**Hand-over: driverless pallet stacker**

I spent the day with a builder of warehouse trucks that sells from a catalogue to small warehouses and factories. Its buyers can't find drivers for the late shift. They want a battery-driven stacker that fetches pallets and sets them in low racks by itself. Expected sales are 300 a year. It is a middle-priced product, so cost matters, but not ahead of safety.

What it must do:

- Carry 1,400 kg, with the load's centre 600 mm from the forks' heel.
- Take pallets 1,200 mm deep and 1,000 mm wide, without bottom boards. Their openings are 100 mm high and run from 80 to 380 mm on each side of the middle.
- Reach shelves at 1,400 mm, with a full load raised in 15 s at most. The bays are open to the floor. A pallet may stand there, in line with the one above.
- Turn into the racks from a 2.5 m aisle.
- Stay within 1.9 m long, 1.05 m wide and 2.2 m high, forks up or down, because of doors.
- Weigh no more than 850 kg empty, for goods lifts.
- Travel at 1.1 m/s and stop within 1.5 m with a full load at travel height. Floors are level concrete with hollows up to 5 mm.
- Work eight hours on a 24 V battery, at 15 pallets an hour and 30 m each way, and recharge without help.
- Meet ISO 3691-4, with detection of people to performance level d (PL d) in every direction of travel.
- Hold its load when power fails. A dead truck must be easy to lower and move away.

The builder is a steel-welding shop. It can pay for a few small moulds but no large steel tools, and none of its machines takes a whole truck frame.

# The design

## 1,400 kg on a truck of under 850 kg

The load is 13.7 kN at 600 mm, or 4.1 kN·m at the heel of each fork. That decides the layout.

| Choice | Taken | Rejected, and why |
|---|---|---|
| Balance | Two support legs, rollers under the load | Counterweight: with the axle 100 mm behind the heel, 1,400 kg × 0.7 m needs over 1.6 t at 0.6 m behind it |
| Lift | Short ram, chains at 2:1 | Direct ram: 1,510 mm of stroke on a barrel as long ends above 3 m, over the door limit |
| Drive | One steered wheel | Two driven wheels: two motors and brakes, half the weight on each |
| Balance wheels | Sprung castors | Rigid castors carry the truck over a hollow and unload the drive wheel |

The roller axle lies 605 mm from the heel, 5 mm beyond the load's centre. The rollers take nearly all the payload, about 765 kg each with their share of the truck; they are rated at 900 kg. The drive wheel's load hardly changes between empty and laden.

## Legs inside the forks

The pallets have no bottom boards, so the legs can enter with the forks. Each leg is solid flat, 120 × 60 mm, its top 80 mm above the floor. The roller pushes up with 7.5 kN; less the leg's own weight, the leg sees 7.3 kN × 655 mm / 72,000 mm³ = 66 MPa at the mast, with an estimated 120 at the weld's toe. Beside the pocket for the carriage's roller 88 mm of width is left: at most 7.3 kN × 692 mm / 52,800 mm³, or about 100 MPa.

Each fork is a folded 6 mm channel, 200 × 60 mm, that drops over its leg. The sheet alone would see about 355 MPa at the heel. Two 30 mm bars inside, tied to the top by 20 mm strips at the heel, bring that to about 80 MPa and leave 128 mm for the leg. The lowered fork top is at 90 mm.

The heel's weld sets these sizes. On a 170 mm fork with 15 mm bars and 5 mm strips it would see an estimated 230 MPa at its worst corner. In fatigue class 90 that lasts 2 million × (90 / 230)³ = about 120,000 full loads, or 1,000 days at 120 a day. The larger section lowers the bending stress in the fork's top from 88 to 63 MPa. If the corner follows, it sees 230 × 63 / 88 = 165 MPa and lasts 2 million × (90 / 165)³ = about 320,000 full loads, or 2,700 days.

## 1.5 m of lift under a door

The ram moves 755 mm and the forks 1,510 mm, to 1,600 mm. No part of the truck rises above the navigation laser at 1,974 mm.

- **Force:** payload and carriage are about 15.3 kN, so the ram needs about 31 kN. A 50 mm piston gives 32.6 kN at 166 bar; relief is at 180 bar.
- **Flow:** 115 mm/s at the forks is 57.5 mm/s × 1,963 mm² = 6.8 l/min, or 1.9 kW at 166 bar. The power unit is rated at 2.2 kW, which allows for a pump efficiency of 85%.
- **Rod:** 40 mm, with 805 mm from the gland to the pulleys' axis. Held firmly in the gland and free at the top, it would buckle near 100 kN.
- **Chains:** 7.7 kN each, against 49 kN breaking load.
- **Mast rollers:** 13.7 kN × 668 mm / 295 mm / 2 = 15.5 kN each, about 16 kN with the carriage. They are rated at 22 kN.
- **Uprights:** 4.9 kN·m on 83,000 mm³ gives 59 MPa in each 119 × 50 × 15 mm channel.
- **Ram beam:** 31 kN × 390 mm / 4 on 18,900 mm³ gives at most 160 MPa at its holes.

The power unit's check valve holds the load, and a burst valve guards the hose. A pressure switch reports slack chains.

## Grip on an uneven floor

The drive wheel carries an estimated 4.6 kN. Each castor presses with 600 N and gains 43 N per millimetre. In a 5 mm hollow the wheel keeps 4.6 − 2 × 0.043 × 5 = just over 4.1 kN.

The motor's 5 N·m through 28:1 gives 125 N·m at the wheel, at 90% efficiency; rolling with a full load needs about 47 N·m, at 2% resistance. Top speed is 1.29 m/s. The brake is set to 6 N·m: 6 × 28 / 0.115 m = 1,460 N, or 0.69 m/s² on 2,105 kg. From full speed that stops the truck in 1.2 m, or 1.3 with a reaction time of 0.1 s, and at a friction of 0.6 it needs 1.46 / 0.6 = 2.4 kN on the wheel. The full 8 N·m would brake the empty truck at 2.5 to 2.8 m/s², depending on its final weight, and I estimate that its legs lift at about 2.5 with the forks up.

Steering has 1.27 N·m × 35 × 6.15 × 0.85 = 230 N·m. Turning the wheel on the spot, at a friction of up to 0.8, needs about 0.8 × 4.6 kN × 18 mm = 66 N·m. At 90 degrees the truck turns about the middle of its roller axle, with a radius near 1.2 m.

## Seeing people

Two 80 mm PL d scanners stand beside the mast and scan 182 mm above the floor. The front one must fit between the swinging drive and the bumper, which leaves room for a 50 mm body. I know of no PL d unit that small. The hollow rubber bumper has 20 mm of overtravel; from the docking speed of 0.1 m/s the truck stops in about 17 mm, 10 of them in a reaction time taken as 0.1 s.

## Pieces for 300 trucks a year

| Pieces | Material | Process and what it asks |
|---|---|---|
| Bulkhead, webs, decks, cheeks | S355 plate, mostly 10 and 20 mm | Laser; flat outlines, welded |
| Carriage plate 45 mm, mast collar and fork bars 30 mm | S355 | Plasma; fine holes drilled |
| Legs, uprights, ram beam | S355 bar and channel | Sawn; pockets milled before welding |
| Forks | 6 mm S355 | Laser, folded; stiffeners clear the bends |
| Crosshead, chain anchors | 42CrMo4 | Turned, milled |
| Ring gear, pinion | 42CrMo4 | Hobbed, teeth hardened |
| Shell | ABS, 6 mm sheet | Formed over one raised tool; 3 degrees of draft on the outer sides |
| Console, head housing, head cap | ABS | Three small moulds; 1.5 degrees of draft |
| Skirt, top cover | DC01 sheet | Laser, rolled bends |
| Fascia | Acrylic, 4 mm | Laser, bent hot |

No machine takes the frame, so the gear distance is set in a separate drive deck. The slewing ring's recess and the steering gearbox's bore are milled in one set-up. Two dowels locate the deck.

Motors, gearboxes, wheels, slewing ring, cylinder, power unit, scanners and battery are bought.

## Leads that must move

The traction motor's cables loop over the steering axis to allow 90 degrees each way. An energy chain feeds the carriage. The hose bends at 100 mm. All leads of the shell meet in one plug with a 1 m loop.

## Building and reaching it

1. Weld and paint the frame and carriage.
2. Fit rollers and castors, then the drive, built on its deck at the bench.
3. Fit the ram; lower the carriage into the mast; add crosshead, chains and top stops.
4. Fit power unit, battery and electrical panel, then scanners and sensor head.
5. Plug in and screw on shell and skirt.

The isolator, brake-release key and service socket sit behind the bulkhead, outside the shell. The hand lowering screw is reached through the bulkhead.

## Check against the brief

| Target | Verdict |
|---|---|
| 1,400 kg at 600 mm | To be tested: the sections worked out above see at most 160 MPa, where S355 up to 60 mm thick yields at 335 or more, and the fork's heel weld should last about 320,000 full loads, or more than ten years of 250 days. That rests on an estimated stress, so the weld must pass a fatigue test before release |
| Pallet openings | Met in size: 90 in 100 mm high, 1,150 in 1,200 mm deep; forks from 155 to 355 mm, which leaves 25 mm on the outside. Whether the truck steers within that is to be tested |
| Shelf at 1,400 mm | Met: 1,600 mm; the legs, 80 mm high and from 195 to 315 mm, fit the openings of a pallet below |
| Raised in 15 s | 13 s for the whole lift; to be tested |
| 2.5 m aisle | Met: 1.2 m of radius + 0.78 to the pallet's far corner + 0.2 of clearance = 2.2 m |
| Size | Met: 1,693 × 953 × 1,974 mm, within 1,900 × 1,050 × 2,200 |
| 850 kg | Planned at 705 kg; the heavy legs and carriage may bring it to about 780. To be weighed |
| 1.1 m/s, stop in 1.5 m | 1.29 m/s body first, 0.3 forks first; stop in about 1.3 m, or 1.4 if the truck weighs 780 kg. To be tested |
| 5 mm hollows | To be tested: just over 4.1 kN on the wheel, and an estimated 3.1 while it brakes a full load forks first, where 2.4 is needed |
| Eight hours | About 20 Wh a pallet and 130 W standing: 3.4 of 4.3 kWh. Driving 60 m at 1.29 m/s takes 47 of the 240 s for each pallet. To be tested |
| Recharging without help | Two charging strips in the front skirt; docking to be tested |
| ISO 3691-4, PL d all round | **Missed at the front.** An 80 mm PL d scanner must replace the small one before release; it moves the bumper about 30 mm forward, still within the length, and must stand higher, in a higher slit, to keep its plugs off the floor. The charging leads cross that place, so their new way, the scanner's stand and the slit are to be worked out together. Toward the forks the side scanners see under a load carried at 300 mm, but not past a lowered one. Before release the safety controller must be made to block driving forks first with a load below travel height; how it tells that load from a pallet being fetched, and low forks from high ones, is to be worked out. The rest of the standard is still to be assessed |
| Power failure | Valves hold the load and a hand screw lowers it. The brake opens by key, with 24 V from outside if the battery is flat, and the foot plates have towing holes; how easily the truck tows is to be tested |
| Tools | Met: three small moulds; the shell's forming tool needn't be steel |
| Middle price | Not costed; pieces, bought units and moulds must be priced for 300 trucks a year |

Two changes required before release aren't in the model yet: it still has the small front scanner, with the bumper and slit placed for it, and it lacks the block on driving forks first with a low load.

Two hazards stay open. With the load at full height the wheel can slide in a stop, so the truck then runs at 0.3 m/s. How far it slides must still be worked out, and that speed lowered if the scanners' fields don't cover it. It would also tip at an estimated 8 degrees of lean; this must be held against the standard's stability tests, and stiffer castors fitted if it falls short; they take load off the drive wheel, so its grip in hollows must then be worked out again.

design.py (build123d, millimetres) builds the pieces and their assembly, and ends with product, the parts list, where each made piece names the folder of its shop programs. Part 1 of 6:

FILE: design.py
"""Driverless pallet stacker, 1.4 t: single-stage mast, one steered drive wheel, forks that nest over the legs."""

import functools
import math

from build123d import *

# x runs from the forks' back plate toward the body, y across, z up from the floor. A corner is (u, v, radius).

SIDES = (-1, 1)
HEAVY, PLATE, SKIN, THIN = 20, 10, 6, 3  # steel plate
PITCH = {3: 0.5, 4: 0.7, 5: 0.8, 6: 1, 8: 1.25, 10: 1.5, 12: 1.75, 16: 2}
CLEAR = {3: 3.4, 4: 4.5, 5: 5.5, 6: 6.6, 8: 9, 10: 11, 12: 13.5, 16: 17.5}
WASHER = (6.4, 18, 1.6)  # ISO 7093, under screws on plastic
LEAD_IN = 0.8  # chamfer at close fits
EDGE_BREAK = 0.3  # on cut edges that a hand meets, before painting
DOWEL, DOWEL_OUT, DOWEL_SEAT, DOWEL_TIGHT, DOWEL_LOOSE = (8, 20), 8, 16, 7.97, 8.05
DOWEL_SLOT = 10  # radial, in the wheel gearbox's flange: the spigot centres the ring gear and the dowel only clocks it

# Mast
FRAME_Z, MAST_TOP = 20, 1880
MAST_FRONT, MAST_Y = 164, 365  # faces of an upright
MAST_DEEP, MAST_FLANGE, MAST_WALL = 119, 50, 15  # channel for combined rollers of 88.4
MAST_BACK, MAST_X = MAST_FRONT - MAST_DEEP, MAST_FRONT - MAST_DEEP / 2
DOUBLER_TOP, DOUBLER_MITRE = 560, 45
SIDE_PLATE_X, SIDE_PLATE_TOP = 55, 910
SIDE_WINDOW_Z, SIDE_WINDOW_D = 866, 46
STAY_Z, STAY_H = 1103, 78
TIE_Z, COLLAR_Z, COLLAR_T = 1735, 1830, 30
COLLAR_TOP, COLLAR_FRONT, COLLAR_EAR = COLLAR_Z + COLLAR_T, 245, 415
DUCT_Y, DUCT_Z, DUCT_SECTION = -300, 1460, (20, 40, 2)
DUCT_MOUTH = 70  # under the tie its front is open, so that M12 plugs pass
STOP_Z, STOP_SIZE, STOP_T, STOP_SCREWS = 1795, (40, 60), 15, [(0, -15), (0, 15)]  # on the back of the tie

# Chassis
BULK_X, BULK_Y, BULK_TOP, BULK_DIP, BULK_DIP_Y = 186, 467, 1488, 1469, 293
BULK_FACE, BULK_CORNER = BULK_X + PLATE, 45  # the corners clear the shell's ledges
ARCH_Y, ARCH_TOP = 135, 318  # the drive swings through the bulkhead
DRIVE_GUARD_X = 160
BASE_Z, BASE_WELL = 25, (430, 120)
WEB_Y, WEB_FOOT, WEB_NOTCH, WEB_SCREW_Z = 180, 400, 145, 250
WEB_WINDOW = (310, 225, 150, 110)
SHELF_Z, SHELF_FRONT, SHELF_Y, GUSSET_Y, GUSSET_H = 720, 410, 360, 205, 120
FOOT_Z, FOOT_X, FOOT_Y, FOOT_R = 30, 65, 465, 80
TOW_HOLE, TOW_D = (140, 420), 30  # in each foot plate
BUMPER = [(354, -462, 0), (518, -377, 50), (518, 377, 50), (354, 462, 0)]
BUMPER_TOP, BUMPER_BACK, BASE_Y, RAIL_T = 85, 446, 457, 4
EDGE_T, EDGE_WALL = 30, 3  # the hollow edge gives 20 after it switches; from the docking speed of 0.1 m/s the laden truck stops in 17
TAB, TAB_H, TAB_SCREW = 40, 50, 34  # along the side wall from its back edge
COVER_SCREW_Z, SKIRT_SCREWS_Z, SHELL_SCREW_Z, COVER_HOLE = 70, (300, 720, 1150), 1400, 7.5

# Legs and load rollers
TRACK = 510
LEG_W, LEG_H, LEG_R, LEG_END = 120, 60, 12, -530  # solid round-edged flat: 66 MPa at the mast at rated load, about 120 at the weld's toe
LEG_TOP, LEG_INNER = FRAME_Z + LEG_H, 54  # over the roller's cheeks
LEG_POCKET, LEG_POCKET_R = (86, 32), 5  # between the upright's flanges, for the carriage's lower roller
ROLLER_X, ROLLER_D, ROLLER_W, ROLLER_HUB = -630, 80, 80, 60
NOSE_X, NOSE_DEEP, NOSE_Z, NOSE_H, NOSE_MITRE = -720, 30, 26, 45, 35
CHEEK_LOW = 10
CHEEK_LAP, CHEEK_SUNK, LEG_REBATE = 80, 2, LEG_W / 2 - LEG_INNER + PLATE  # the cheeks lie in rebates in the leg's sides
AXLE_D, AXLE_FIT, AXLE_HEAD = 20, 0.02, (28, 3)
B6204 = (20, 47, 14)
SPACER_D, SPACER_BORE, SPACER_PLAY = 26, 20.2, 0.4
ROLLER_GAP = LEG_INNER - PLATE - ROLLER_W / 2

# Carriage and forks; z from the top of the forks, and a fork's own lengths from its heel
# The forks are 710 overall and take 1200 x 1000 pallets that are open underneath (EUR 3, entered from the 1000 side).
FORK_LOW, FORK_HIGH, FORK_NOW = 90, 1600, 1170
FORK_L, FORK_W, FORK_H, FORK_BEND = 1150, 200, 60, 10
FORK_TAPER, FORK_SIDE_END, FORK_TIP_H = -850, -980, SKIN + HEAVY
FORK_TIP_W, FORK_TIP_R, FORK_LEAD, FORK_BLEND = 100, 25, 18, 60  # the tip widens at 18 degrees a side to the fork's full width
FORK_SLOT, FORK_HOLE = (-500, 170, 62, 15), (-780, 25)  # middle, length, width, corners; middle, diameter
BAR_T, BAR_TOP = 30, -SKIN - FORK_BEND  # stiffeners inside the forks
HEEL_STRIP = (200, 20)  # it ties each bar to the fork's top at the heel
HEEL_X, BACK_T, BACK_Y, BACK_FOOT_Y, BACK_TOP = -25, 45, 350, 385, 210  # 90 MPa beside the notches at rated load; as thick all over as the heels need it
BACK_FACE = HEEL_X + BACK_T
LOAD_X = HEEL_X - 600
NOTCH_W, NOTCH_R = FORK_W - 2 * SKIN - 2 * BAR_T, 16
FORK_WAY, FORK_WAY_D = (166.5, -11.5), 8  # the tip sensor's lead runs over the inner bar and through the back plate, and then takes a screw-on plug
SHOE_TAIL, SHOE_HOLLOW = 60, 45
CHEEK_FRONT, CHEEK_TOP, CHEEK_STEP_X, CHEEK_RAKE = 160, 305, 140, 40
CHEEK_BOTTOM, CHEEK_STEP = LEG_TOP - FORK_LOW, STOP_Z - STOP_SIZE[1] / 2 - FORK_HIGH  # they meet the leg and the top stop
MAST_ROLLERS_Z, MAST_ROLLER_D, MAST_ROLLER_W, MAST_ROLLER_OUT = (-30, 265), 88.4, 30, 25.5  # 16 kN on each roller, 720 MPa on its track
CHEEK_LOBE = 39  # round the lower roller; it sinks into the leg's pocket
STUB_D, STUB_L, PIVOT_D, PIVOT_H, SIDE_ROLLER, SIDE_PLAY = 45, 13, 59, 44, (26, 18), 0.3  # an eccentric sets the side roller's play
CHEEK_Y = MAST_Y - MAST_WALL - SIDE_PLAY - PIVOT_H - HEAVY
LUG_Z, LUG_W, LUG_END = 40, 46, 70
ARM_Y, ARM_Z, ARM_W, ARM_END, WIRE_X = 228, 190, 40, 150, 135
SENSOR_D, SENSOR_L = 12, 60  # M12 x 1
PALLET_SENSOR, JUNCTION = (-130, 20), (150, 130)  # the sensor looks at the pallet's deck, which stands 44 above the forks
PALLET_RECESS = (13, 20)  # in front of its thread
JUNCTION_SIZE, JUNCTION_HOLES = (80, 60, 25), [(0, -24), (0, 24)]

# Ram, crosshead and chains
RAM_X, BEAM_W, BEAM_Z, BEAM_H = 93, 90, 30, 40
RAM_Z, BARREL_D, BARREL_L, BORE_D, ROD_D = BEAM_Z + BEAM_H, 60, 900, 50, 40
RAM_SPIGOT, BORE_FLOOR, RAM_GLAND = (24, 8), 35, 60
BREATHER_Z, BREATHER_D, BREATHER_HEAD = BARREL_L - RAM_GLAND - 4, 3, (8, 5)  # it vents the room over the piston, just under the gland
PORT_Z, PORT_D, PORT_DEEP, PORT_FACE, PORT_SPOT, PORT_SEAL = 18, 16.7, 17, 26, 29, (17.28, 19.63, 23.8, 2.03)  # G 3/8; bonded seal: lip, ring, outside, thickness
VALVE_L, VALVE_STUD, NIPPLE_L, PUMP_PORT = 36, 14, 12, 77
HOSE_D, HOSE_BORE, HOSE_BEND = 15, 6.4, 100  # EN 853 2SN DN6, at its least bend radius
HOSE_NUT, FERRULE, HOSE_END_L, ELBOW_R, ELBOW_H = (22, 18), (19, 32), 50, 20, 60  # the ends' lengths are from the nipple's tip
BRACKET_Z, BRACKET_Y, BRACKET_R = 880, 105, 43
CROSS_LOW, CROSS_D, CROSS_HALF, CROSS_FLAT, SOCKET_FLOOR, CROSS_PIN = 1020, 70, 50, 30, 6, (8, 60, -8)
SOCKET_D = ROD_D + 0.05  # it takes the rod at its full diameter
RAM_OUT = (FORK_NOW - FORK_LOW) / 2
CROSS_Z = CROSS_LOW + RAM_OUT
CHAIN_Y, CHAIN_R, CHAIN_D = 70, 50, 15  # leaf chain BL534: plates 15 high and 2.4 thick, 20 over the pins
PULLEY_W, PULLEY_D, PULLEY_TRACK, PULLEY_RIM, PULLEY_LIP = 34, 104, 2 * CHAIN_R - CHAIN_D, 4, (54, 3)
B3305, JOURNAL_FIT, PULLEY_SEAT = (25, 62, 25.4), 0.005, 61.98  # k6 and N7
JOURNAL_Y, JOURNAL_END, SHOULDER_D = CHAIN_Y - PULLEY_W / 2 + PULLEY_LIP[1], 86, 32
SHAFT_CLIP, BORE_CLIP = (23.9, 1.3, 1.2), (65, 2.15, 2)  # DIN 471 and DIN 472: groove, its width, the clip
HOOD_R, HOOD_HALF, HOOD_SKIRT, HOOD_SCREWS = CHAIN_R + CHAIN_D / 2 + 2.5, 88, 12, [(0, -35), (0, 35)]  # the hood over the chains stands 8 off the pulleys' rims
ANCHOR_M, ANCHOR_L, ANCHOR_D, ANCHOR_H, ANCHOR_OUT = 16, 72, 28, 35, 25
ANCHOR_SLOT, ANCHOR_FINGER, ANCHOR_RELIEF = (5.2, 16), 2.3, (13, 5)  # two slots for the end link of BL534
ANCHOR_SLOTS_Y = [side * (ANCHOR_FINGER + ANCHOR_SLOT[0]) / 2 for side in SIDES]
ANCHOR_PIN, ANCHOR_PIN_HOLE, PIN_CLIP = (5.95, 31, 28), 6, (4, 9, 0.7)  # pin: diameter, length, height; DIN 6799
PIN_GROOVE = ANCHOR_D + 0.3
SPLIT_HOLE, SPLIT_Z, SPLIT_WIRE, SPLIT_LEGS, SPLIT_EYE, SPLIT_OPEN = 4, -65, 3.6, (25, 29), (7.1, 8), 60  # ISO 1234, under each anchor's nut

# Steered drive
STEER_X, WHEEL_D, WHEEL_W, RIM_D = 305, 230, 70, 190
WHEEL_PCD, WHEEL_PILOT, WHEEL_WEB = 80, 50, (-27, -15)
LAY_Y, BEVEL_RATIO, HELICAL_RATIO, PLANET_RATIO = 70, 7, 4, 35
GEAR_Z, MODULE, RING_TEETH, PINION_TEETH, BACKLASH, PINION_SHIFT = 285, 2, 123, 20, 0.15, 0.4  # the ring gear's teeth are shifted in by as much
RING_FACE, RING_PAD, RING_BORE, SPIGOT_H = 20, (135, 25), 60, 4
INDEX_R, INDEX_D, ZERO_D, ZERO_GAP = 112, 10, 8, 1
PINION_Y, PINION_Z, PINION_W, PINION_BORE, PINION_SHOULDER = MODULE * (RING_TEETH + PINION_TEETH) / 2, 283, 36, 20, 26
KEY, KEY_SEAT, PINION_WASHER = (6, 32, 2.8), 3.5, (6.4, 30, 3)  # DIN 6885: width, length, depth in the hub; in the shaft. 58 MPa at rated torque
SLEW, SLEW_RACE, SLEW_PCD, SLEW_HOLES, SLEW_SINK = (90, 210, 25), 147.5, (112, 187), 12, (14, 8.6)  # crossed roller ring RU148
SLEW_Z, SLEW_FIT, SPIGOT_FIT = GEAR_Z + RING_PAD[1], 0.03, 0.02  # play a side
SLEW_TOP, DECK_RECESS, DECK_BORE = SLEW_Z + SLEW[2], 4, 165
DECK_Z, DECK_X = SLEW_TOP - DECK_RECESS, (197, 440)
DECK_TOP, DECK_SCREWS_X, DECK_DOWEL_X = DECK_Z + HEAVY, (225, 415), 320
ADAPTER_H, ADAPTER_FLANGE, ADAPTER_BORE, ADAPTER_SEAT, ADAPTER_SINK = 36, (170, 14), 50, 16, 15
MOTOR_Z, MOTOR_D, MOTOR_L, MOTOR_FLANGE, MOTOR_PCD, MOTOR_PILOT = SLEW_TOP + ADAPTER_H, 128, 180, 12, 152, (80, 4)
BRAKE_D, BRAKE_L, BRAKE_FLANGE, BRAKE_PCD, ENCODER_PCD, ENCODER_H = 103, 42.8, 7, 90, 66, 22
PLANET_NOSE, PLANET_FLANGE, PLANET_HOLES, PLANET_L = 60, 12, 74, 100
SERVO_L, SERVO_FLANGE, SERVO_PCD, SERVO_SHAFT = 120, 8, 70, (14, 30)
HUB_D, HUB_H, HUB_TOP, HUB_SLIT, HUB_PLAY = 36, 12, PLANET_L - 4, 1.5, 0.02  # the gearbox's clamping hub on the servo's shaft
HUB_SCREW, HUB_SEAT, HUB_SINK, HUB_KEY_WAY = 11, 4, 8, 9  # its M4 screw: from the axis, from the slit; the key reaches it through the housing

# Sprung castors. Each presses with 600 N and 43 N more for a mm, so the drive wheel keeps 4.1 kN in a hollow of 5 mm,
# and 3.1 kN there while it brakes the load forks first at travel height; its brake needs 2.4.
CASTOR_Y, CASTOR_H, CASTOR_D, CASTOR_TRAIL, CASTOR_PLATE, CASTOR_HOLES = 335, 140, 100, 35, 110, 84
CASTOR_AXLE, CASTOR_PIVOT, CASTOR_ARM, CASTOR_SWING = 15, 12, 68, (-5, 7)  # the wheel drops 6 and rises 8
CASTOR_AXLE_Z, CASTOR_PIVOT_X, CASTOR_LEG_Y, CASTOR_HEAD = CASTOR_D / 2 - CASTOR_H, CASTOR_ARM - CASTOR_TRAIL, 22, -20
SPRING_D, SPRING_WIRE, SPRING_COILS, SPRING_FREE, SPRING_L = 28, 4.5, 8, 65, 55  # 40 N/mm
SPRING_X, SPRING_Y, SPRING_Z, SPRING_SEAT = -17, 52, CASTOR_HEAD - SKIN - SPRING_L, 32
SHIM_T, CASTOR_WELL = 2, 190
CASTOR_DECK_Z, CASTOR_DECK_Y = CASTOR_H + SHIM_T, 420

# Covers
BODY_Y, BODY_FRONT, BODY_TOP, SHELL_LOW = 473, 460, 1488, 345
DRAFT, BEVEL, BROW = 3, 35, 40  # degrees
BEVEL_X, KNEE_X = 352, 320
SHELL_SHEET, SHELL_T, SHELL_EDGE = 6, 3.6, 18
LEDGE, LEDGE_EDGE, LEDGE_ROOT, LEDGE_END = 16, 8, 6, 306  # a step round each shoulder; it runs out beside the fascia
WELL_DEEP, WELL_Y, WELL_TAPER, WELL_FOOT, WELL_RIM = 18, 283, 0.02, 7, 10
WELL_HALF = [(70, 821, 150), (140, 803, 150), (240, 803, 70), (280, 880, 70), (308, 1305, 12)]
GLOW_IN, GLOW_W, GLOW_H, GLOW_TOP = 9, 26, 20, 1288
FASCIA_T, FASCIA_Y, LID_T, LID_Y, BROW_SPLIT, GLUE = 4, 273, 2, 269, 85, 0.2
LID_BEND, FASCIA_BEND = 18, 14  # outside; they clear the shell's rounder knees
EYE_DEEP = 16
EYE_Y, EYE_Z, EYE, EYE_WINDOW = 118, 1260, (200, 105, 8), (186, 91, 7)
CONSOLE_S, CONSOLE_W, CONSOLE_L, CONSOLE_DEEP, CONSOLE_LIP, CONSOLE_SCREW = 47, (292, 244), 44, 12, 3, (153, 6)
CONSOLE_LIP_W, CONSOLE_LIP_L = (354, 290), 60
CONSOLE_WINDOW, CONSOLE_WALL, CLINCH_D = (460, 46, 7), 2.3, 5.4
INSIDE_R, LIP_R, ROOT_R = 1.5, 1.2, 0.5  # inside corners of the mouldings: between walls, under the console's lip, at steps and seats
BUTTONS, BUTTON_PITCH, BUTTON_D, BUTTON_V = 5, 46, 16, -10
DISPLAY_V, DISPLAY, DISPLAY_BODY = 11, (100, 16, 2), (94, 11, 14)
KEY_SWITCH, LOCK_D, LOCK_FLATS, LOCK_L = (-205, 0), 19, 16, 34
STOP_BUTTON, STOP_HOLE = (250, 405), 22.3
TILE_U, TILE_W, TILE_H, TILE_DROP, TILE_HOLE = 39, 56, 68, 70, 24
VENTS_Z, INDICATOR_Z = (1180, 964), 1072
SKIRT_T, SKIRT_GAP, SKIRT_LOW, SKIRT_FRONT_TOP, SLIT_TOP, SKIRT_VIEW = 1.5, 0.4, 30, 380, 130, 17
SKIRT_SWEEP = [(-20, 1258, 0), (122, 1166, 70), (141, 500, 200), (215, SKIRT_FRONT_TOP, 60)]
SKIRT_HEEL = [(-20, 250, 0), (15, 250, 0), (52, 125, 200), (150, SKIRT_LOW, 0)]
SKIRT_STEP, SLIT_END = 158, 222
LINER_X, LINER_Y = 443, 385  # behind the scanner's slit
CORNER_COVER, COVER_T = (150, 300), 4
CHARGE_Z, CHARGE_PITCH, CHARGE_BAR, CHARGE_STUD = 262, 100, (200, 55, 10), 60
CHARGE_POST, CHARGE_WASHER = (8.4, 16, 12), (8.4, 16, 1.6)  # the post stands 2 out of the pad, so its screw clamps lug, post and bar and no plastic
LUG_PALM, LUG_BARREL, LUG_L = (16, 3), (11, 18), 34  # tubular cable lug, 25 mm2
BAR_WASHER = (5.3, 10, 1)  # ISO 7089
CHARGE_PAD, CHARGE_PAD_HOLES, CHARGE_WINDOW = (232, 176, 10), (214, 136), (160, 130)
CHARGE_SOCKET, CHARGE_SOCKET_HOLES, CHARGE_PLUG = (424, 282), [(-10, 4), (10, 4)], (47, 64, 21)  # on the left web, below the shell
COVER_BOX_Z, COVER_BOX = 1140, (160, 60, 40)  # all leads of the shell meet in it

# Sensor head; from the navigation laser's axis on top of the collar
NAV_X, HEAD_BACK, HEAD_FRONT, HEAD_Y, HEAD_H, HEAD_WALL = 222, -52, 92, 182, 32, 3
CHIN_X, CHIN_LOW, CHIN_SLOPE, CHIN_EDGE = 26, -80, 25, 16
HEAD_SCREWS = [(x, y) for x in (-34, 8) for y in (-140, 140)]
HEAD_CABLE, HEAD_CABLE_D, DRIVER_WAY_D, NAV_WAY = (-17, -70), 25, 20, (18, 36)  # M12 plugs pass
CAP_RIM, CAP_H, CAP_PLATEAU = 8, 30, (88, 130, 30)
CAP_COVE = 0.6  # how far the cove under the eaves rises along the roof
MOULD_DRAFT, TONGUE, CAP_SCREWS, CAP_WELL, CAP_BOSS, CAP_PILOT = 1.5, (1.5, 3), [(2, -105), (2, 105)], 10, 8.4, (3.3, 16)
NAV_D, NAV_BASE, NAV_H, NAV_PCD, NAV_WINDOW = 66, 30, 42, 50, 72
NAV_PLATE_Z, NAV_PLATE, NAV_STUDS = 36, (80, 120, 10), [(-30, -45), (10, -45), (-10, 50)]  # the laser stands on the collar by three levelling studs, clear of the covers
NAV_STUD_L, NAV_STUD_IN, NAV_STUD_WAY, M6_NUT = 70, 15, 14, (10, 5.2)
CAMERA, CAMERA_HOLES, CAMERA_WINDOW = (112, 26, 25), 100, (84, 13)
CAMERA_AIM, CAMERA_SEAT, CAMERA_NICHE = 60, (77, -40), 124  # from straight down: its field of 58 degrees passes the shell and reaches the level

# Safety scanners
SCANNER, SCANNER_H, SCANNER_HEAD, SCANNER_HOLES = 80, 55, (54, 40), (64, 64)  # at the sides: the size of catalogue PL d units
SIDE_SCANNER, SCANNER_Z = (116, 417), 115  # they scan 182 above the floor: under a load at travel height, and through a person who lies there
SCANNER_SHELF, SCANNER_WINDOW, SCANNER_PORTS = 84, (56, 44, 8), [(-8, -10), (-8, 10)]
FRONT_SCANNER, FRONT_SCANNER_H, FRONT_SCANNER_HEAD = 50, 48, (46, 42)  # as small as the bumper and the drive's swing leave room for; catalogue PL d units are 80 wide
FRONT_SCANNER_X, FRONT_SCANNER_HOLES, FRONT_PORT_Z = 456, [(-18, 0), (18, 0)], 23
PLUG_D, PLUG_NOSE, PLUG_L, PLUG_ANGLE = 15, 9, 45, (26, 32)  # M12 x 1 to IEC 61076-2-101, straight and angled

# Warning and rescue: middle (y, z)
FLASHERS, FLASHER, FLASHER_HOLES, FLASHER_WAY_D = [(side * 145, 1755) for side in SIDES], (90, 28, 12), [(-37, 0), (37, 0)], 12  # on the back of the tie, toward the forks
SOUNDER, SOUNDER_D, SOUNDER_L = (420, 1050), 30, 35  # these three are behind the bulkhead, above the isolator
RELEASE_SWITCH = (420, 990)
SERVICE_SOCKET, SERVICE_THREAD = (420, 935), (16, 12, 1.5)  # diameter, length, pitch
LOWERING_U, LOWERING_WAY_D = -72, 16  # the power unit's hand lowering screw is turned through the bulkhead, beside the right upright

# Power and control: middle (y, z), size, screw holes
BATTERY, BATTERY_X, BATTERY_HOLES = (200, 640, 330), 300, (140, 672)
PUMP, PUMP_HOLES, PUMP_OUT, PUMP_FLANGE = (-325, 485), (164, 50), 100, 10
TRACTION, TRACTION_SIZE, TRACTION_HOLES = (345, 430), (155, 120, 48), (140, 104)
STEERING, STEERING_SIZE, STEERING_HOLES = (345, 270), (130, 90, 40), (116, 70)
CONTACTOR, PUMP_CONTACTOR, FUSE, BAY_HOLES = (390, 620), (-150, 630), (290, 620), [(0, -48), (0, 48)]
ISOLATOR, ISOLATOR_SIZE, ISOLATOR_WAY_D, ISOLATOR_STUDS = (420, 840), (66, 70, 40), 50, [(0, -13), (0, 13)]  # its knob is behind the bulkhead, beside the left upright
PRESSURE_PORT, PRESSURE_L = (13.2, 12, 40), 55  # G 1/4: diameter, depth, how far from the bulkhead
SERVO_FUSE, SERVO_FUSE_SIZE, SERVO_FUSE_HOLES = (385, 342), (50, 30, 22), [(-40, 0), (40, 0)]
CLIP, CLIP_D, CLIP_W, CLIP_T, CLIP_LINER, CLIP_SCREW = (80, 680), 22, 12, 0.8, 1.5, 17.5  # it holds the loop of the traction motor's three cables
WINDER, WINDER_HOLES = (-ARM_Y, 145), [(0, -44), (0, 44)]
PANEL_Z, PANEL, PANEL_T, PANEL_HOLES, PANEL_GAP = 1235, (800, 280), 4, (760, 170), 10
PANEL_FACE = BULK_FACE + PANEL_GAP + PANEL_T
COMPUTER, COMPUTER_SIZE, COMPUTER_HOLES = (-235, 1270), (220, 150, 55), (206, 120)
SAFETY, SAFETY_SIZE, SAFETY_HOLES = (260, 1320), (160, 90, 60), (146, 70)
CONVERTER, CONVERTER_SIZE, CONVERTER_HOLES = (260, 1215), (160, 80, 38), (146, 60)
SWITCH, SWITCH_SIZE, SWITCH_HOLES, SWITCH_PORTS = (20, 1340), (200, 60, 30), (186, 40), 8
COVER_SOCKET, COVER_SOCKET_SIZE, COVER_SOCKET_HOLES, COVER_PLUG = (370, 1235), (36, 64, 28), [(0, -40), (0, 40)], (36, 58, 45)
LATCH, LATCH_CATCH, LATCH_BARB = (12, 1.5, 24), 7, 0.7  # the plug's two arms: width, thickness, height of the root; how far down the socket they catch
BOARD, BOARD_SIZE, BOARD_HOLES, STANDOFF = (20, 1225), (140, 90, 1.6), (128, 78), 10
RAIL, RAIL_SIZE, RAIL_HOLES = (0, 1125), (700, 40, 42), [(-360, 0), (360, 0)]
DIN_RAIL = (740, 35, 7.5)  # EN 60715
HOSE_WAY, HEAD_WAY, LOOP_WAY, WINDER_WAY = (PUMP[0] + PUMP_PORT + HOSE_END_L + HOSE_BEND, PUMP[1]), (DUCT_Y, 1400), (125, 1078), (-258, 210)
SCANNER_WAY_Z, LOWERING_WAY = SCANNER_Z - PLUG_ANGLE[0], (PUMP[0] + LOWERING_U, PUMP[1])
LEAD_WAYS, (LEAD_WAY_D, HEAD_WAY_D, HOSE_WAY_D) = [WINDER_WAY, *[(side * SIDE_SCANNER[1], SCANNER_WAY_Z) for side in SIDES]], (32, 40, 34)  # M12 plugs pass
LOW_LIMIT, HIGH_LIMIT, LIMIT_X = (ARM_Y, FORK_LOW + ARM_Z + PLATE / 2), (-ARM_Y, FORK_HIGH + ARM_Z + 2), ARM_END + 2
TRAVEL_SWITCH, TRAVEL_SWITCH_X = (CHEEK_Y + HEAVY / 2, 330), CHEEK_FRONT + 2  # it sees the left cheek's front edge while the forks are 170 to 335 high; they travel at 300

LOW, HIGH = (Align.CENTER, Align.CENTER, Align.MIN), (Align.CENTER, Align.CENTER, Align.MAX)


def tan(degrees):
    return math.tan(math.radians(degrees))


def towards(degrees):
    return Vector(math.cos(math.radians(degrees)), math.sin(math.radians(degrees)))


def grid(apart, middle=(0, 0)):
    """Four points, so far apart."""
    return [(middle[0] + i * apart[0] / 2, middle[1] + j * apart[1] / 2) for i in SIDES for j in SIDES]


def ring(pcd, count, start=0, middle=(0, 0)):
    return [(middle[0] + p.X, middle[1] + p.Y) for p in (towards(start + k * 360 / count) * pcd / 2 for k in range(count))]


def shifted(points, by):
    return [(u + by[0], v + by[1]) for u, v in points]


def both_v(half):
    """Corners and their mirror images in v."""
    return [*half, *[(u, -v, r) for u, v, r in reversed(half)]]


def both_u(half):
    """Corners and their mirror images in u."""
    return [*half, *[(-u, v, r) for u, v, r in reversed(half)]]


def inset(corners, by, closed=True):
    """The same corners, moved to the left of their way."""
    moved = []
    for k, (u, v, r) in enumerate(corners):
        a, b = corners[k - 1], corners[(k + 1) % len(corners)]
        come, go = Vector(u - a[0], v - a[1]).normalized(), Vector(b[0] - u, b[1] - v).normalized()
        if not closed:
            come, go = (go if k == 0 else come), (come if k == len(corners) - 1 else go)
        step = Vector(-come.Y - go.Y, come.X + go.X) * (by / (1 + come.dot(go)))
        moved.append((u + step.X, v + step.Y, r and r - math.copysign(1, come.cross(go).Z) * by))
    return moved


def outline(corners):
    """A face with these corners, each rounded by its radius."""
    points, arcs = [Vector(*c[:2]) for c in corners], []
    for k, (p, corner) in enumerate(zip(points, corners)):
        come, go = (p - points[k - 1]).normalized(), (points[(k + 1) % len(points)] - p).normalized()
        reach = corner[2] * tan(come.get_angle(go) / 2) if len(corner) > 2 else 0
        arcs.append((p - come * reach, come, p + go * reach))
    edges = []
    for (start, way, end), (following, _, _) in zip(arcs, arcs[1:] + arcs[:1]):
        if (end - start).length > 1e-6:
            edges.append(Edge.make_tangent_arc(start, way, end))
        edges.append(Edge.make_line(end, following))
    face = Face(Wire(edges))
    return face if face.normal_at().Z > 0 else -face


def strip(path, thickness):
    """The section of a bent sheet whose outside follows the path."""
    return outline([*path, *reversed(inset(path, thickness, closed=False))])


def section(points):
    """Half a section (radius, height), to revolve about z."""
    return Plane.XZ * outline(points)


def gear(teeth, shift):
    """Involute teeth of 20 degrees with a profile shift, the first one on +x."""
    pitch = MODULE * teeth / 2
    base, tip, root = pitch * math.cos(math.radians(20)), pitch + (1 + shift) * MODULE, pitch - (1.25 - shift) * MODULE
    involute = lambda r: math.degrees(math.tan(a := math.acos(base / r)) - a)
    half = lambda r: 90 / teeth + math.degrees((shift * MODULE * tan(20) - BACKLASH / 2) / pitch) + involute(pitch) - involute(max(r, base))
    radii = (max(root, base), 0.55 * max(root, base) + 0.45 * tip, tip)
    edges = []
    for k in range(teeth):
        at = k * 360 / teeth
        rise, fall = ([towards(at + way * half(r)) * r for r in (root, *radii)] for way in SIDES)
        edges += [Edge.make_three_point_arc(*rise[1:]), Edge.make_line(rise[-1], fall[-1]), Edge.make_three_point_arc(*fall[:0:-1])]
        if base > root:
            edges += [Edge.make_line(*rise[:2]), Edge.make_line(*fall[1::-1])]
        edges.append(Edge.make_line(fall[0], towards(at + 360 / teeth - half(root)) * root))
    return Face(Wire(edges))


def facing(point, way, across=None):
    """A place at the point whose z looks that way."""
    return Plane(origin=point, z_dir=way, x_dir=across).location


def holes(points, diameter):
    """Round holes in the sketch at hand."""
    with Locations(*points):
        Circle(diameter / 2, mode=Mode.SUBTRACT)


def drill(places, diameter, depth):
    """Holes in the part at hand, from each place down its z."""
    with Locations(*places):
        Cylinder(diameter / 2, depth, align=HIGH, mode=Mode.SUBTRACT)


def lead_in(places, diameter):
    """A chamfer on the mouth of each hole in the part at hand."""
    with Locations(*places):
        Cone(diameter / 2, diameter / 2 + LEAD_IN, LEAD_IN, align=HIGH, mode=Mode.SUBTRACT)


def tap(places, size, depth):
    """Blind tapped holes, drilled three pitches deeper than the thread."""
    drill(places, size, depth)
    drill(places, size - PITCH[size], depth + 3 * PITCH[size])


def dress_rim(sheet, thickness):
    """Breaks the cut outline of the folded sheet at hand on both faces; this is done by hand, with a flap disc."""
    cut_faces = sheet.faces().filter_by(lambda face: face.area < 0.7 * thickness * face.outer_wire().length)
    rims = [e for skin in sheet.faces() - cut_faces for e in skin.outer_wire().edges()]
    fillet([e for e in cut_faces.edges() if e in rims], EDGE_BREAK)


def drafted(corners, low, high, full):
    """A prism between two heights that has these corners at the height "full" and narrows away from it."""
    return Solid.make_loft([Plane.XY.offset(z) * outline(inset(corners, abs(z - full) * tan(MOULD_DRAFT))).outer_wire() for z in (low, high)], ruled=True)


def pin(diameter, tip, root):
    """A drafted round, of that diameter at the height of its tip."""
    return Solid.revolve(section([(0, tip), (diameter / 2, tip), (diameter / 2 + abs(root - tip) * tan(MOULD_DRAFT), root), (0, root)]), 360, Axis.Z)


def level(part, z):
    """The largest flat face of a part at that height."""
    return part.faces().filter_by(Plane.XY).filter_by_position(Axis.Z, z - 0.01, z + 0.01).sort_by(SortBy.AREA)[-1]


def at_z(points, z):
    return [Pos(u, v, z) for u, v in points]


def on(place, points, z=0):
    return [place * spot for spot in at_z(points, z)]


def under(place, points, z=0):
    return [spot * Rot(180, 0, 0) for spot in on(place, points, z)]


BEVEL_Y = BODY_Y - (BEVEL_X - BULK_X) * tan(DRAFT)
BODY_PATH = both_v([(BULK_X, -BODY_Y, 0), (BEVEL_X, -BEVEL_Y, 30), (BODY_FRONT, (BODY_FRONT - BEVEL_X) * tan(BEVEL) - BEVEL_Y, 120)])
TOOL_X, TOOL_Z = 150, 250  # the forming tool runs past the shell's back and lower edge
BODY_PLAN = both_v([(TOOL_X, -BODY_Y - (BULK_X - TOOL_X) * tan(DRAFT), 0), *BODY_PATH[1:3]])
SKIRT_PATH = inset(BODY_PATH, -SKIRT_GAP - SKIRT_T, closed=False)
RAIL_PATH = inset(BUMPER, EDGE_T, closed=False)
DRIVE_GUARD_PATH = both_v([(BULK_X, ARCH_Y + 10, 0), (DRIVE_GUARD_X, ARCH_Y + 10, 2 * THIN)])
TAB_ROOT = (PLATE + (SHELL_T + PLATE / 2) * towards(DRAFT).Y) / towards(DRAFT).X - TAB_SCREW
HOOD_PATH = both_u([(HOOD_R + THIN, -HOOD_SKIRT, 0), (HOOD_R + THIN, HOOD_R + THIN, 2 * THIN)])
FORK_PATH = both_u([(FORK_W / 2, -FORK_H, 0), (FORK_W / 2, 0, FORK_BEND + SKIN)])
WELL_U = [(-u, v, r) for u, v, r in reversed(WELL_HALF)] + WELL_HALF


def body_side(front):
    """The body seen from the side, as far as that x."""
    back = TOOL_X - 50
    return [(back, TOOL_Z, 0), (front, TOOL_Z, 0), (front, BODY_TOP - (front - KNEE_X) * tan(BROW), 34), (KNEE_X, BODY_TOP, 40), (back, BODY_TOP + (KNEE_X - back) * tan(DRAFT), 0)]


def on_brow(depth, down):
    """The point (x, z) so deep under the brow and so far down from its knee."""
    u, v, _ = inset(body_side(BODY_FRONT), depth)[3]
    return u + towards(-BROW).X * down, v + towards(-BROW).Y * down


def on_wall(side, bevel, along, z, out=0):
    """A place on the shell's side or bevel that looks outward, its y up."""
    start, way = Vector(*BODY_PATH[bevel][:2]), towards(BEVEL if bevel else DRAFT)
    normal = Vector(way.Y, -way.X)
    p = start + way * along + normal * out
    return facing((p.X, -side * p.Y, z), (normal.X, -side * normal.Y, 0), (-side * way.X, way.Y, 0))


def wall_pair(bevel, along, z, out, thickness):
    """Places for a flat piece on both walls, its x toward the front."""
    return [on_wall(-1, bevel, along, z, out), on_wall(1, bevel, along, z, out + thickness) * Rot(0, 180, 0)]


WELL_X = BODY_FRONT - WELL_DEEP
LID_DEPTH, FASCIA_DEPTH = WELL_DEEP - LID_T - GLUE, WELL_DEEP - FASCIA_T - GLUE
LID_PATH = [(*on_brow(LID_DEPTH, BROW_SPLIT), 0), (*on_brow(LID_DEPTH, 0), LID_BEND), (BULK_X, on_brow(LID_DEPTH, 0)[1] + (on_brow(LID_DEPTH, 0)[0] - BULK_X) * tan(DRAFT), 0)]
FASCIA_EDGE = inset(WELL_U, GLOW_IN + GLOW_W + 1, closed=False)
FASCIA_PATH = [(BODY_FRONT - FASCIA_DEPTH, min(v for _, v, _ in FASCIA_EDGE), 0), (*inset(body_side(BODY_FRONT), FASCIA_DEPTH)[2][:2], FASCIA_BEND), (*on_brow(FASCIA_DEPTH, BROW_SPLIT + 2), 0)]
CONSOLE_AT = facing((on_brow(LID_DEPTH, CONSOLE_S)[0], 0, on_brow(LID_DEPTH, CONSOLE_S)[1]), (towards(BROW).Y, 0, towards(BROW).X), (0, 1, 0))
CONSOLE_WINDOW_Z = on_brow(WELL_DEEP + SHELL_T / 2, CONSOLE_S)[1]
CONSOLE_EDGE = both_u([(CONSOLE_W[1] / 2, -CONSOLE_L / 2, 18), (CONSOLE_W[0] / 2, CONSOLE_L / 2, 6)])
CONSOLE_SCREWS = [(side * CONSOLE_SCREW[0], CONSOLE_SCREW[1]) for side in SIDES]
BUTTON_ROW = [((k - (BUTTONS - 1) / 2) * BUTTON_PITCH, BUTTON_V) for k in range(BUTTONS)]
EYES = [(side * EYE_Y, EYE_Z) for side in SIDES]
STOP_BUTTONS_AT = [facing((STOP_BUTTON[0], side * STOP_BUTTON[1], BODY_TOP + (KNEE_X - STOP_BUTTON[0]) * tan(DRAFT)), (tan(DRAFT), 0, 1), (0, 1, 0)) for side in SIDES]
TILE_EDGE = [(i * TILE_W / 2, j * TILE_H / 2 - i * TILE_DROP / 2, 2) for i, j in ((-1, -1), (1, -1), (1, 1), (-1, 1))]
TILE_HOLES_AT = [on_wall(side, 1, TILE_U + k * TILE_W / 5, z - k * TILE_DROP / 5) for side in SIDES for z in VENTS_Z for k in SIDES] + [on_wall(side, 1, TILE_U, INDICATOR_Z) for side in SIDES]
SHELL_SCREWS_AT = [on_wall(side, 0, TAB_SCREW, z) for side in SIDES for z in (*SKIRT_SCREWS_Z[1:], SHELL_SCREW_Z)]
GLOW_LEAD, GLOW_LEAD_D = (0, WELL_HALF[0][1] + GLOW_IN + GLOW_W / 2), 8
CAMERA_AT = facing((CAMERA_SEAT[0], 0, CAMERA_SEAT[1]), (towards(CAMERA_AIM).Y, 0, -towards(CAMERA_AIM).X), (0, 1, 0))
CAMERA_SCREWS_AT = [CAMERA_AT * Pos(side * CAMERA_HOLES / 2, 0) for side in SIDES]

# Hole patterns
BAY_TAPS = grid(TRACTION_HOLES, TRACTION) + grid(STEERING_HOLES, STEERING) + shifted(BAY_HOLES, CONTACTOR) + shifted(BAY_HOLES, PUMP_CONTACTOR) + shifted(BAY_HOLES, FUSE) + shifted(SERVO_FUSE_HOLES, SERVO_FUSE)
CLIP_TAP, ISOLATOR_TAPS = (CLIP[0], CLIP[1] + CLIP_SCREW), shifted(BAY_HOLES, ISOLATOR)
PANEL_TAPS, PUMP_TAPS, WINDER_TAPS = grid(PANEL_HOLES, (0, PANEL_Z)), grid(PUMP_HOLES, PUMP), shifted(WINDER_HOLES, WINDER)
DEVICE_TAPS = grid(COMPUTER_HOLES, COMPUTER) + grid(SAFETY_HOLES, SAFETY) + grid(CONVERTER_HOLES, CONVERTER) + grid(SWITCH_HOLES, SWITCH) + shifted(COVER_SOCKET_HOLES, COVER_SOCKET)
RAIL_TAPS = shifted(RAIL_HOLES, RAIL)
BOARD_SCREWS, BUTTON_PLUG, LIFT_PLUG = [(k * BOARD_HOLES[0] / 2, side * BOARD_HOLES[1] / 2) for k in (-1, 0, 1) for side in SIDES], 25, (9, -35)
BOARD_TAPS = shifted(BOARD_SCREWS, BOARD)
BATTERY_TAPS = grid(BATTERY_HOLES, (BATTERY_X, 0))
CASTOR_TAPS = grid((CASTOR_HOLES, CASTOR_HOLES), (STEER_X, CASTOR_Y))
INNER_HOLES, OUTER_HOLES = ring(SLEW_PCD[0], SLEW_HOLES), ring(SLEW_PCD[1], SLEW_HOLES, 180 / SLEW_HOLES)
MOTOR_HOLES, BRAKE_HOLES, ENCODER_HOLES = ring(MOTOR_PCD, 4, 45), ring(BRAKE_PCD, 3), ring(ENCODER_PCD, 2, 90)
PLANET_TAPS, SERVO_HOLES, WHEEL_HOLES = grid((PLANET_HOLES, PLANET_HOLES), (0, PINION_Y)), ring(SERVO_PCD, 4, 45), ring(WHEEL_PCD, 5)
DECK_HOLES = [(x - STEER_X, side * (WEB_Y + HEAVY / 2)) for x in DECK_SCREWS_X for side in SIDES]
DECK_DOWELS = [(DECK_DOWEL_X - STEER_X, side * (WEB_Y + HEAVY / 2)) for side in SIDES]
GEAR_DOWEL, GEARBOX_DOWEL = ring(SLEW_PCD[0], 1, 180 / SLEW_HOLES), ring(SLEW_PCD[0], 1, 90 + 180 / SLEW_HOLES)  # it clocks the ring gear, and so the steering's zero, to the wheel
STOPS = [(side * (MAST_Y - MAST_FLANGE - STOP_SIZE[0] / 2 - 3), STOP_Z) for side in SIDES]
STOP_TAPS = [point for stop in STOPS for point in shifted(STOP_SCREWS, stop)]
COLLAR_WAY, DRIVER_WAYS = shifted([HEAD_CABLE], (NAV_X, 0)), shifted(CAP_SCREWS, (NAV_X, 0))
FLASHER_TAPS = [point for flasher in FLASHERS for point in shifted(FLASHER_HOLES, flasher)]
SHELF_SCREWS, FORK_WAYS = grid(SCANNER_HOLES, (0, SIDE_SCANNER[1] - MAST_Y - PLATE)), [(side * FORK_WAY[0], FORK_WAY[1]) for side in SIDES]
HEAD_TAPS, NAV_HOLES = shifted(HEAD_SCREWS + NAV_STUDS, (NAV_X, 0)), ring(NAV_PCD, 3)
CHARGE_STUDS, CHARGE_BARS = grid((2 * CHARGE_STUD, CHARGE_PITCH)), [(0, side * CHARGE_PITCH / 2) for side in SIDES]
WEB_FRONT = BODY_FRONT + SKIRT_GAP
LINER_PATH = [(WEB_FRONT, SLIT_TOP + 4, 0), (LINER_X, SLIT_TOP + 4, 2 * SKIRT_T), (LINER_X, BUMPER_TOP + 2, 0)]
WEB_TOP_TAPS = [facing((x, DECK_Z, HEAVY / 2), (0, 1, 0)) for x in DECK_SCREWS_X]
WEB_DOWEL_AT, WEB_TAPS = facing((DECK_DOWEL_X, DECK_Z, HEAVY / 2), (0, 1, 0)), shifted(CHARGE_SOCKET_HOLES, CHARGE_SOCKET)
WEB_FRONT_TAP = facing((WEB_FRONT, WEB_SCREW_Z, HEAVY / 2), (1, 0, 0))
DECK_TAP, SKIRT_TAP, COLLAR_TAP, JUNCTION_TAP, HOOD_TAP = 22, 16, 18, 10, 20  # depth of blind threads
HOOD_TAPS_AT = [facing((0, CROSS_FLAT, v), (0, 1, 0)) for _, v in HOOD_SCREWS]
HOOD_HOLES_AT = [facing((0, HOOD_R + THIN, v), (0, 1, 0)) for _, v in HOOD_SCREWS]
LOCK_TAP = facing((0, CHEEK_LOW - ROLLER_D / 2, PLATE / 2), (0, -1, 0))
SOCKET_AT = facing((0, -CROSS_FLAT, 0), (0, -1, 0))
CROSS_PIN_AT, ANCHOR_PIN_AT = facing((CROSS_D / 2, CROSS_PIN[2], 0), (1, 0, 0)), facing((0, ANCHOR_D / 2, ANCHOR_PIN[2]), (0, 1, 0))
SPLIT_PIN_AT = facing((0, ANCHOR_M / 2, SPLIT_Z), (0, 1, 0), (1, 0, 0))
FRONT_PORTS_AT = [facing((side * FRONT_SCANNER / 2, 0, FRONT_PORT_Z), (side, 0, 0)) for side in SIDES]
HUB_SCREW_AT = facing((HUB_SCREW, HUB_SEAT, HUB_TOP - HUB_H / 2), (0, 1, 0))
PRESSURE_AT = facing((55, 0, PRESSURE_PORT[2]), (1, 0, 0))
GLOW_LEAD_AT = facing((WELL_X, *GLOW_LEAD), (1, 0, 0))
TIP_L = FORK_L + FORK_SIDE_END
TIP_SENSOR_AT, TIP_WEB = facing((-TIP_L, 0, HEAVY / 2), (-1, 0, 0)), 24


# ---------------------------------------------------------------- chassis and mast


def make_bulkhead():
    lock = double_d(0.15)
    with BuildPart() as bulkhead:
        with BuildSketch():
            add(outline(both_u([(ARCH_Y, ARCH_TOP, 30), (ARCH_Y, FRAME_Z, 2), (BULK_Y, FRAME_Z, 2), (BULK_Y, BULK_TOP, BULK_CORNER), (BULK_DIP_Y, BULK_TOP, 5), (BULK_DIP_Y, BULK_DIP, 5)])))
            holes([HOSE_WAY, LOOP_WAY], HOSE_WAY_D)
            holes([HEAD_WAY], HEAD_WAY_D)
            holes(LEAD_WAYS, LEAD_WAY_D)
            holes([ISOLATOR], ISOLATOR_WAY_D)
            holes(BAY_TAPS + PANEL_TAPS + WINDER_TAPS + ISOLATOR_TAPS, 6)
            holes(PUMP_TAPS, 8)
            holes([CLIP_TAP], 5)
            holes([LOW_LIMIT, TRAVEL_SWITCH], SENSOR_D)
            holes([SOUNDER], SOUNDER_D + 0.5)
            holes([SERVICE_SOCKET], SERVICE_THREAD[0])
            holes([LOWERING_WAY], LOWERING_WAY_D)
            with Locations(RELEASE_SWITCH):
                add(lock, mode=Mode.SUBTRACT)
        extrude(amount=PLATE)
    return bulkhead.part


def make_upright():
    with BuildPart() as upright:
        extrude(outline(both_u([(MAST_DEEP / 2, 0, 0), (MAST_DEEP / 2, MAST_FLANGE, 0), (MAST_DEEP / 2 - MAST_WALL, MAST_FLANGE, 0), (MAST_DEEP / 2 - MAST_WALL, MAST_WALL, 0)])), MAST_TOP - FRAME_Z)
        chamfer(upright.faces().filter_by(Plane.XY).edges(), EDGE_BREAK)  # the sawn ends; by hand, with a flap disc
    return upright.part


def make_doubler():
    with BuildPart() as doubler:
        length, rise = DOUBLER_TOP - FRAME_Z, HEAVY / 2 * tan(DOUBLER_MITRE)
        extrude(Plane.XZ * outline([(-HEAVY / 2, 0), (HEAVY / 2, 0), (HEAVY / 2, length + rise), (-HEAVY / 2, length - rise)]), MAST_FLANGE / 2, both=True)
        chamfer([e for end in (0, -1) for e in doubler.faces().sort_by(Axis.Z)[end].edges()], EDGE_BREAK)  # the sawn ends; by hand, with a flap disc
    return doubler.part


def make_side_plate():
    with BuildPart() as plate:
        with BuildSketch():
            add(outline([(SIDE_PLATE_X, FRAME_Z), (BULK_X, FRAME_Z), (BULK_X, SIDE_PLATE_TOP), (SIDE_PLATE_X, SIDE_PLATE_TOP, 5)]))
            holes([(MAST_X, SIDE_WINDOW_Z)], SIDE_WINDOW_D)
        extrude(amount=PLATE)
    return plate.part


def make_mast_stay():
    with BuildPart() as stay:
        extrude(outline([(MAST_BACK, 0, 3), (BULK_X, 0), (BULK_X, STAY_H), (MAST_BACK, STAY_H, 3)]), PLATE)
    return stay.part


def make_mast_tie():
    with BuildPart() as tie:
        with BuildSketch():
            add(outline(both_u([(MAST_Y, TIE_Z, 5), (MAST_Y, COLLAR_Z, 0)])))
            holes([HIGH_LIMIT], SENSOR_D)
            holes(STOP_TAPS, 10)
            holes(FLASHERS, FLASHER_WAY_D)
            holes(FLASHER_TAPS, 4)
        extrude(amount=PLATE)
    return tie.part


def make_mast_collar():
    with BuildPart() as collar:
        extrude(outline(both_v([(MAST_FRONT, -MAST_Y - 1, 0), (MAST_BACK, -MAST_Y - 1, 0), (MAST_BACK, -MAST_Y - 22, 8), (MAST_X - 15, -COLLAR_EAR, 40), (MAST_FRONT + 15, -COLLAR_EAR, 60), (COLLAR_FRONT, -MAST_Y, 20)])), COLLAR_T)
        tap(at_z(HEAD_TAPS, COLLAR_T), 6, COLLAR_TAP)
        drill(at_z(COLLAR_WAY, COLLAR_T), HEAD_CABLE_D, COLLAR_T)
        drill(at_z(DRIVER_WAYS, COLLAR_T), DRIVER_WAY_D, COLLAR_T)
    return collar.part


def make_top_stop():
    with BuildPart() as stop:
        with BuildSketch():
            RectangleRounded(*STOP_SIZE, 5)
            holes(STOP_SCREWS, CLEAR[10])
        extrude(amount=STOP_T)
    return stop.part


def make_cable_duct():
    deep, wide, wall = DUCT_SECTION
    with BuildPart() as duct:
        with BuildSketch():
            RectangleRounded(deep, wide, 2 * wall)
            RectangleRounded(deep - 2 * wall, wide - 2 * wall, wall, mode=Mode.SUBTRACT)
        extrude(amount=TIE_Z - DUCT_Z)
        with Locations((MAST_FRONT + PLATE - BULK_X + deep / 2, 0, TIE_Z - DUCT_Z)):
            Box(deep, wide, DUCT_MOUTH, align=(Align.MIN, Align.CENTER, Align.MAX), mode=Mode.SUBTRACT)
    return duct.part

def make_leg():
    """From the roller's end; the pocket is on +y."""
    with BuildPart() as leg:
        with BuildSketch(Plane.YZ):
            RectangleRounded(LEG_W, LEG_H, LEG_R)
        extrude(amount=BULK_X - LEG_END)
        with BuildSketch():
            with Locations(*[(0, side * LEG_W / 2) for side in SIDES]):
                Rectangle(2 * (CHEEK_LAP + 1), 2 * LEG_REBATE)
            with Locations((MAST_X - LEG_END, LEG_W / 2)):
                RectangleRounded(LEG_POCKET[0], 2 * LEG_POCKET[1], LEG_POCKET_R)
        extrude(amount=LEG_H, both=True, mode=Mode.SUBTRACT)
        chamfer([e for e in leg.edges(Select.NEW) if e.center().X > 2 * CHEEK_LAP], EDGE_BREAK)  # round the pocket and at the sawn end; by hand where the cutter doesn't reach
        chamfer(leg.faces().sort_by(Axis.X)[0].edges(), EDGE_BREAK)
    return leg.part


def make_roller_cheek():
    """About the roller's axis. It lies in the leg's rebate at its full height and is welded all round; 72 MPa at the rated load."""
    root, tip, floor, low, high = LEG_END - ROLLER_X, NOSE_X - ROLLER_X, -ROLLER_D / 2, FRAME_Z + CHEEK_SUNK, LEG_TOP - CHEEK_SUNK
    edge = [(tip, NOSE_Z), (-25, CHEEK_LOW, 60), (25, CHEEK_LOW, 60), (root, low, 100), (root + CHEEK_LAP, low), (root + CHEEK_LAP, high), (-40, high, 100), (tip, NOSE_Z + NOSE_H)]
    with BuildPart() as cheek:
        with BuildSketch():
            add(outline([(u, floor + z, *r) for u, z, *r in edge]))
            Circle(AXLE_D / 2, mode=Mode.SUBTRACT)
        extrude(amount=PLATE)
        drill([LOCK_TAP], 6, ROLLER_D / 2 - CHEEK_LOW)
    return cheek.part


def make_leg_nose():
    with BuildPart() as nose:
        extrude(outline(both_v([(-NOSE_DEEP / 2, NOSE_DEEP * tan(NOSE_MITRE) - LEG_INNER, 0), (NOSE_DEEP / 2, -LEG_INNER, 0)])), NOSE_H / 2, both=True)
    return nose.part


def make_ram_beam():
    with BuildPart() as beam:
        Box(BEAM_W, TRACK - LEG_W, BEAM_H, align=HIGH)
        drill([Pos()], RAM_SPIGOT[0], RAM_SPIGOT[1] + 2)
        drill([Pos()], CLEAR[10], BEAM_H)
    return beam.part


def make_ram_bracket():
    with BuildPart() as bracket:
        with BuildSketch():
            add(outline(both_v([(-BRACKET_R, -BRACKET_R, 36), (12, -BRACKET_R, 8), (26, -BRACKET_Y, 15), (BULK_X - RAM_X, -BRACKET_Y, 0)])))
            Circle(BARREL_D / 2 + 0.4, mode=Mode.SUBTRACT)
            holes([(CHAIN_R, side * CHAIN_Y) for side in SIDES], CLEAR[ANCHOR_M])
        extrude(amount=HEAVY)
    return bracket.part


def make_base_plate():
    front, wide = BASE_WELL
    with BuildPart() as base:
        with BuildSketch():
            add(outline(both_v([(front, -wide, 80), (BULK_FACE, -wide, 0), (BULK_FACE, -BASE_Y, 0), (RAIL_PATH[0][0], -BASE_Y, 3), *RAIL_PATH[:2]])))
            holes([(STEER_X, side * CASTOR_Y) for side in SIDES], CASTOR_WELL)
            holes([(FRONT_SCANNER_X + v, u) for u, v in FRONT_SCANNER_HOLES], CLEAR[4])
        extrude(amount=PLATE)
    return base.part


def make_web():
    with BuildPart() as web:
        with BuildSketch():
            add(outline([(BULK_FACE, BASE_Z + PLATE), (WEB_FOOT, BASE_Z + PLATE), (WEB_FOOT, WEB_NOTCH), (WEB_FRONT, WEB_NOTCH + 40, 10), (WEB_FRONT, DECK_Z, 3), (BULK_FACE, DECK_Z)]))
            with Locations(WEB_WINDOW[:2]):
                RectangleRounded(*WEB_WINDOW[2:], 30, mode=Mode.SUBTRACT)
            holes(WEB_TAPS, 5)
        extrude(amount=HEAVY)
        tap(WEB_TOP_TAPS, 10, DECK_TAP)
        drill([WEB_DOWEL_AT], DOWEL_TIGHT, DOWEL_SEAT)
        tap([WEB_FRONT_TAP], 6, SKIRT_TAP)
    return web.part


def make_castor_deck():
    with BuildPart() as deck:
        with BuildSketch():
            add(outline([(BULK_FACE, WEB_Y + HEAVY), (WEB_FOOT, WEB_Y + HEAVY), (WEB_FOOT, CASTOR_DECK_Y, 40), (BULK_FACE, CASTOR_DECK_Y)]))
            holes(CASTOR_TAPS, 8)
        extrude(amount=PLATE)
    return deck.part


def make_castor_shim():
    with BuildPart() as shim:
        with BuildSketch():
            RectangleRounded(CASTOR_PLATE, CASTOR_PLATE, 8)
            holes(grid((CASTOR_HOLES, CASTOR_HOLES)), CLEAR[8])
        extrude(amount=SHIM_T)
    return shim.part


def make_battery_shelf():
    with BuildPart() as shelf:
        with BuildSketch():
            add(outline(both_v([(BULK_FACE, -SHELF_Y, 0), (SHELF_FRONT, -SHELF_Y, 15)])))
            holes(BATTERY_TAPS, 8)
        extrude(amount=PLATE)
    return shelf.part


def make_shelf_gusset():
    reach = SHELF_FRONT - BULK_FACE - 20
    with BuildPart() as gusset:
        extrude(outline([(0, -GUSSET_H), (15, -GUSSET_H), (reach, -15), (reach, 0), (12, 0), (0, -12)]), PLATE)
    return gusset.part


def make_bumper_rail():
    with BuildPart() as rail:
        extrude(strip(RAIL_PATH, RAIL_T), BUMPER_TOP - THIN - BASE_Z - PLATE)
    return rail.part


def make_bumper_top():
    inner, start = FRONT_SCANNER / 2 + 3, RAIL_PATH[3]
    with BuildPart() as top:
        extrude(outline([(BUMPER_BACK, inner), (RAIL_PATH[2][0], inner), RAIL_PATH[2], start, (start[0], start[1] - 16), (BUMPER_BACK, start[1] - 100, 30)]), THIN)
    return top.part


def make_foot_plate():
    with BuildPart() as foot:
        with BuildSketch():
            add(outline([(FOOT_X, MAST_Y + PLATE), (BULK_X, MAST_Y + PLATE), (BULK_X, FOOT_Y), (FOOT_X, FOOT_Y, FOOT_R)]))
            holes([TOW_HOLE], TOW_D)
        extrude(amount=PLATE)
    return foot.part


def make_scanner_shelf():
    """The scanner is lowered onto it with its plugs on."""
    with BuildPart() as shelf:
        with BuildSketch():
            add(outline(both_u([(SCANNER_SHELF / 2, 0, 0), (SCANNER_SHELF / 2, SCANNER_SHELF, 8)])))
            with Locations((SCANNER_PORTS[0][0] + (PLUG_ANGLE[1] - PLUG_D / 2) / 2, SIDE_SCANNER[1] - MAST_Y - PLATE)):
                RectangleRounded(*SCANNER_WINDOW, mode=Mode.SUBTRACT)
            holes(SHELF_SCREWS, CLEAR[5])
        extrude(amount=PLATE)
    return shelf.part


def make_cover_tab():
    """Its root is bevelled to the slant of the side wall."""
    slant = PLATE / 2 * tan(DRAFT)
    with BuildPart() as tab:
        extrude(Plane.XZ * outline([(TAB_ROOT + slant, 0), (TAB_ROOT + TAB, 0), (TAB_ROOT + TAB, PLATE), (TAB_ROOT - slant, PLATE)]), TAB_H / 2, both=True)
        drill([Pos(0, 0, PLATE)], 6, PLATE)
    return tab.part


def make_drive_guard():
    with BuildPart() as guard:
        extrude(strip(DRIVE_GUARD_PATH, THIN), ARCH_TOP + 4 - FRAME_Z)
        chamfer(guard.faces().sort_by(Axis.Z)[0].edges() + guard.faces().sort_by(Axis.Z)[-1].edges(), EDGE_BREAK)  # by hand, with a flap disc
    return guard.part


def make_drive_guard_lid():
    with BuildPart() as lid:
        extrude(outline(DRIVE_GUARD_PATH), THIN)
    return lid.part


def make_roller_axle():
    r, head, length = (AXLE_D - AXLE_FIT) / 2, AXLE_HEAD[0] / 2, 2 * LEG_INNER + 2
    with BuildPart() as axle:
        revolve(section([(0, -AXLE_HEAD[1]), (head, -AXLE_HEAD[1]), (head, 0), (r, 0), (r, length - 1), (r - 1, length), (0, length)]), Axis.Z)
    return axle.part


def spacer(length):
    with BuildPart() as sleeve:
        Cylinder(SPACER_D / 2, length, align=LOW)
        Cylinder(SPACER_BORE / 2, length, align=LOW, mode=Mode.SUBTRACT)
    return sleeve.part


def make_roller_sleeve():
    return spacer(ROLLER_W - 2 * B6204[2])


def make_roller_spacer():
    return spacer(ROLLER_GAP - SPACER_PLAY)
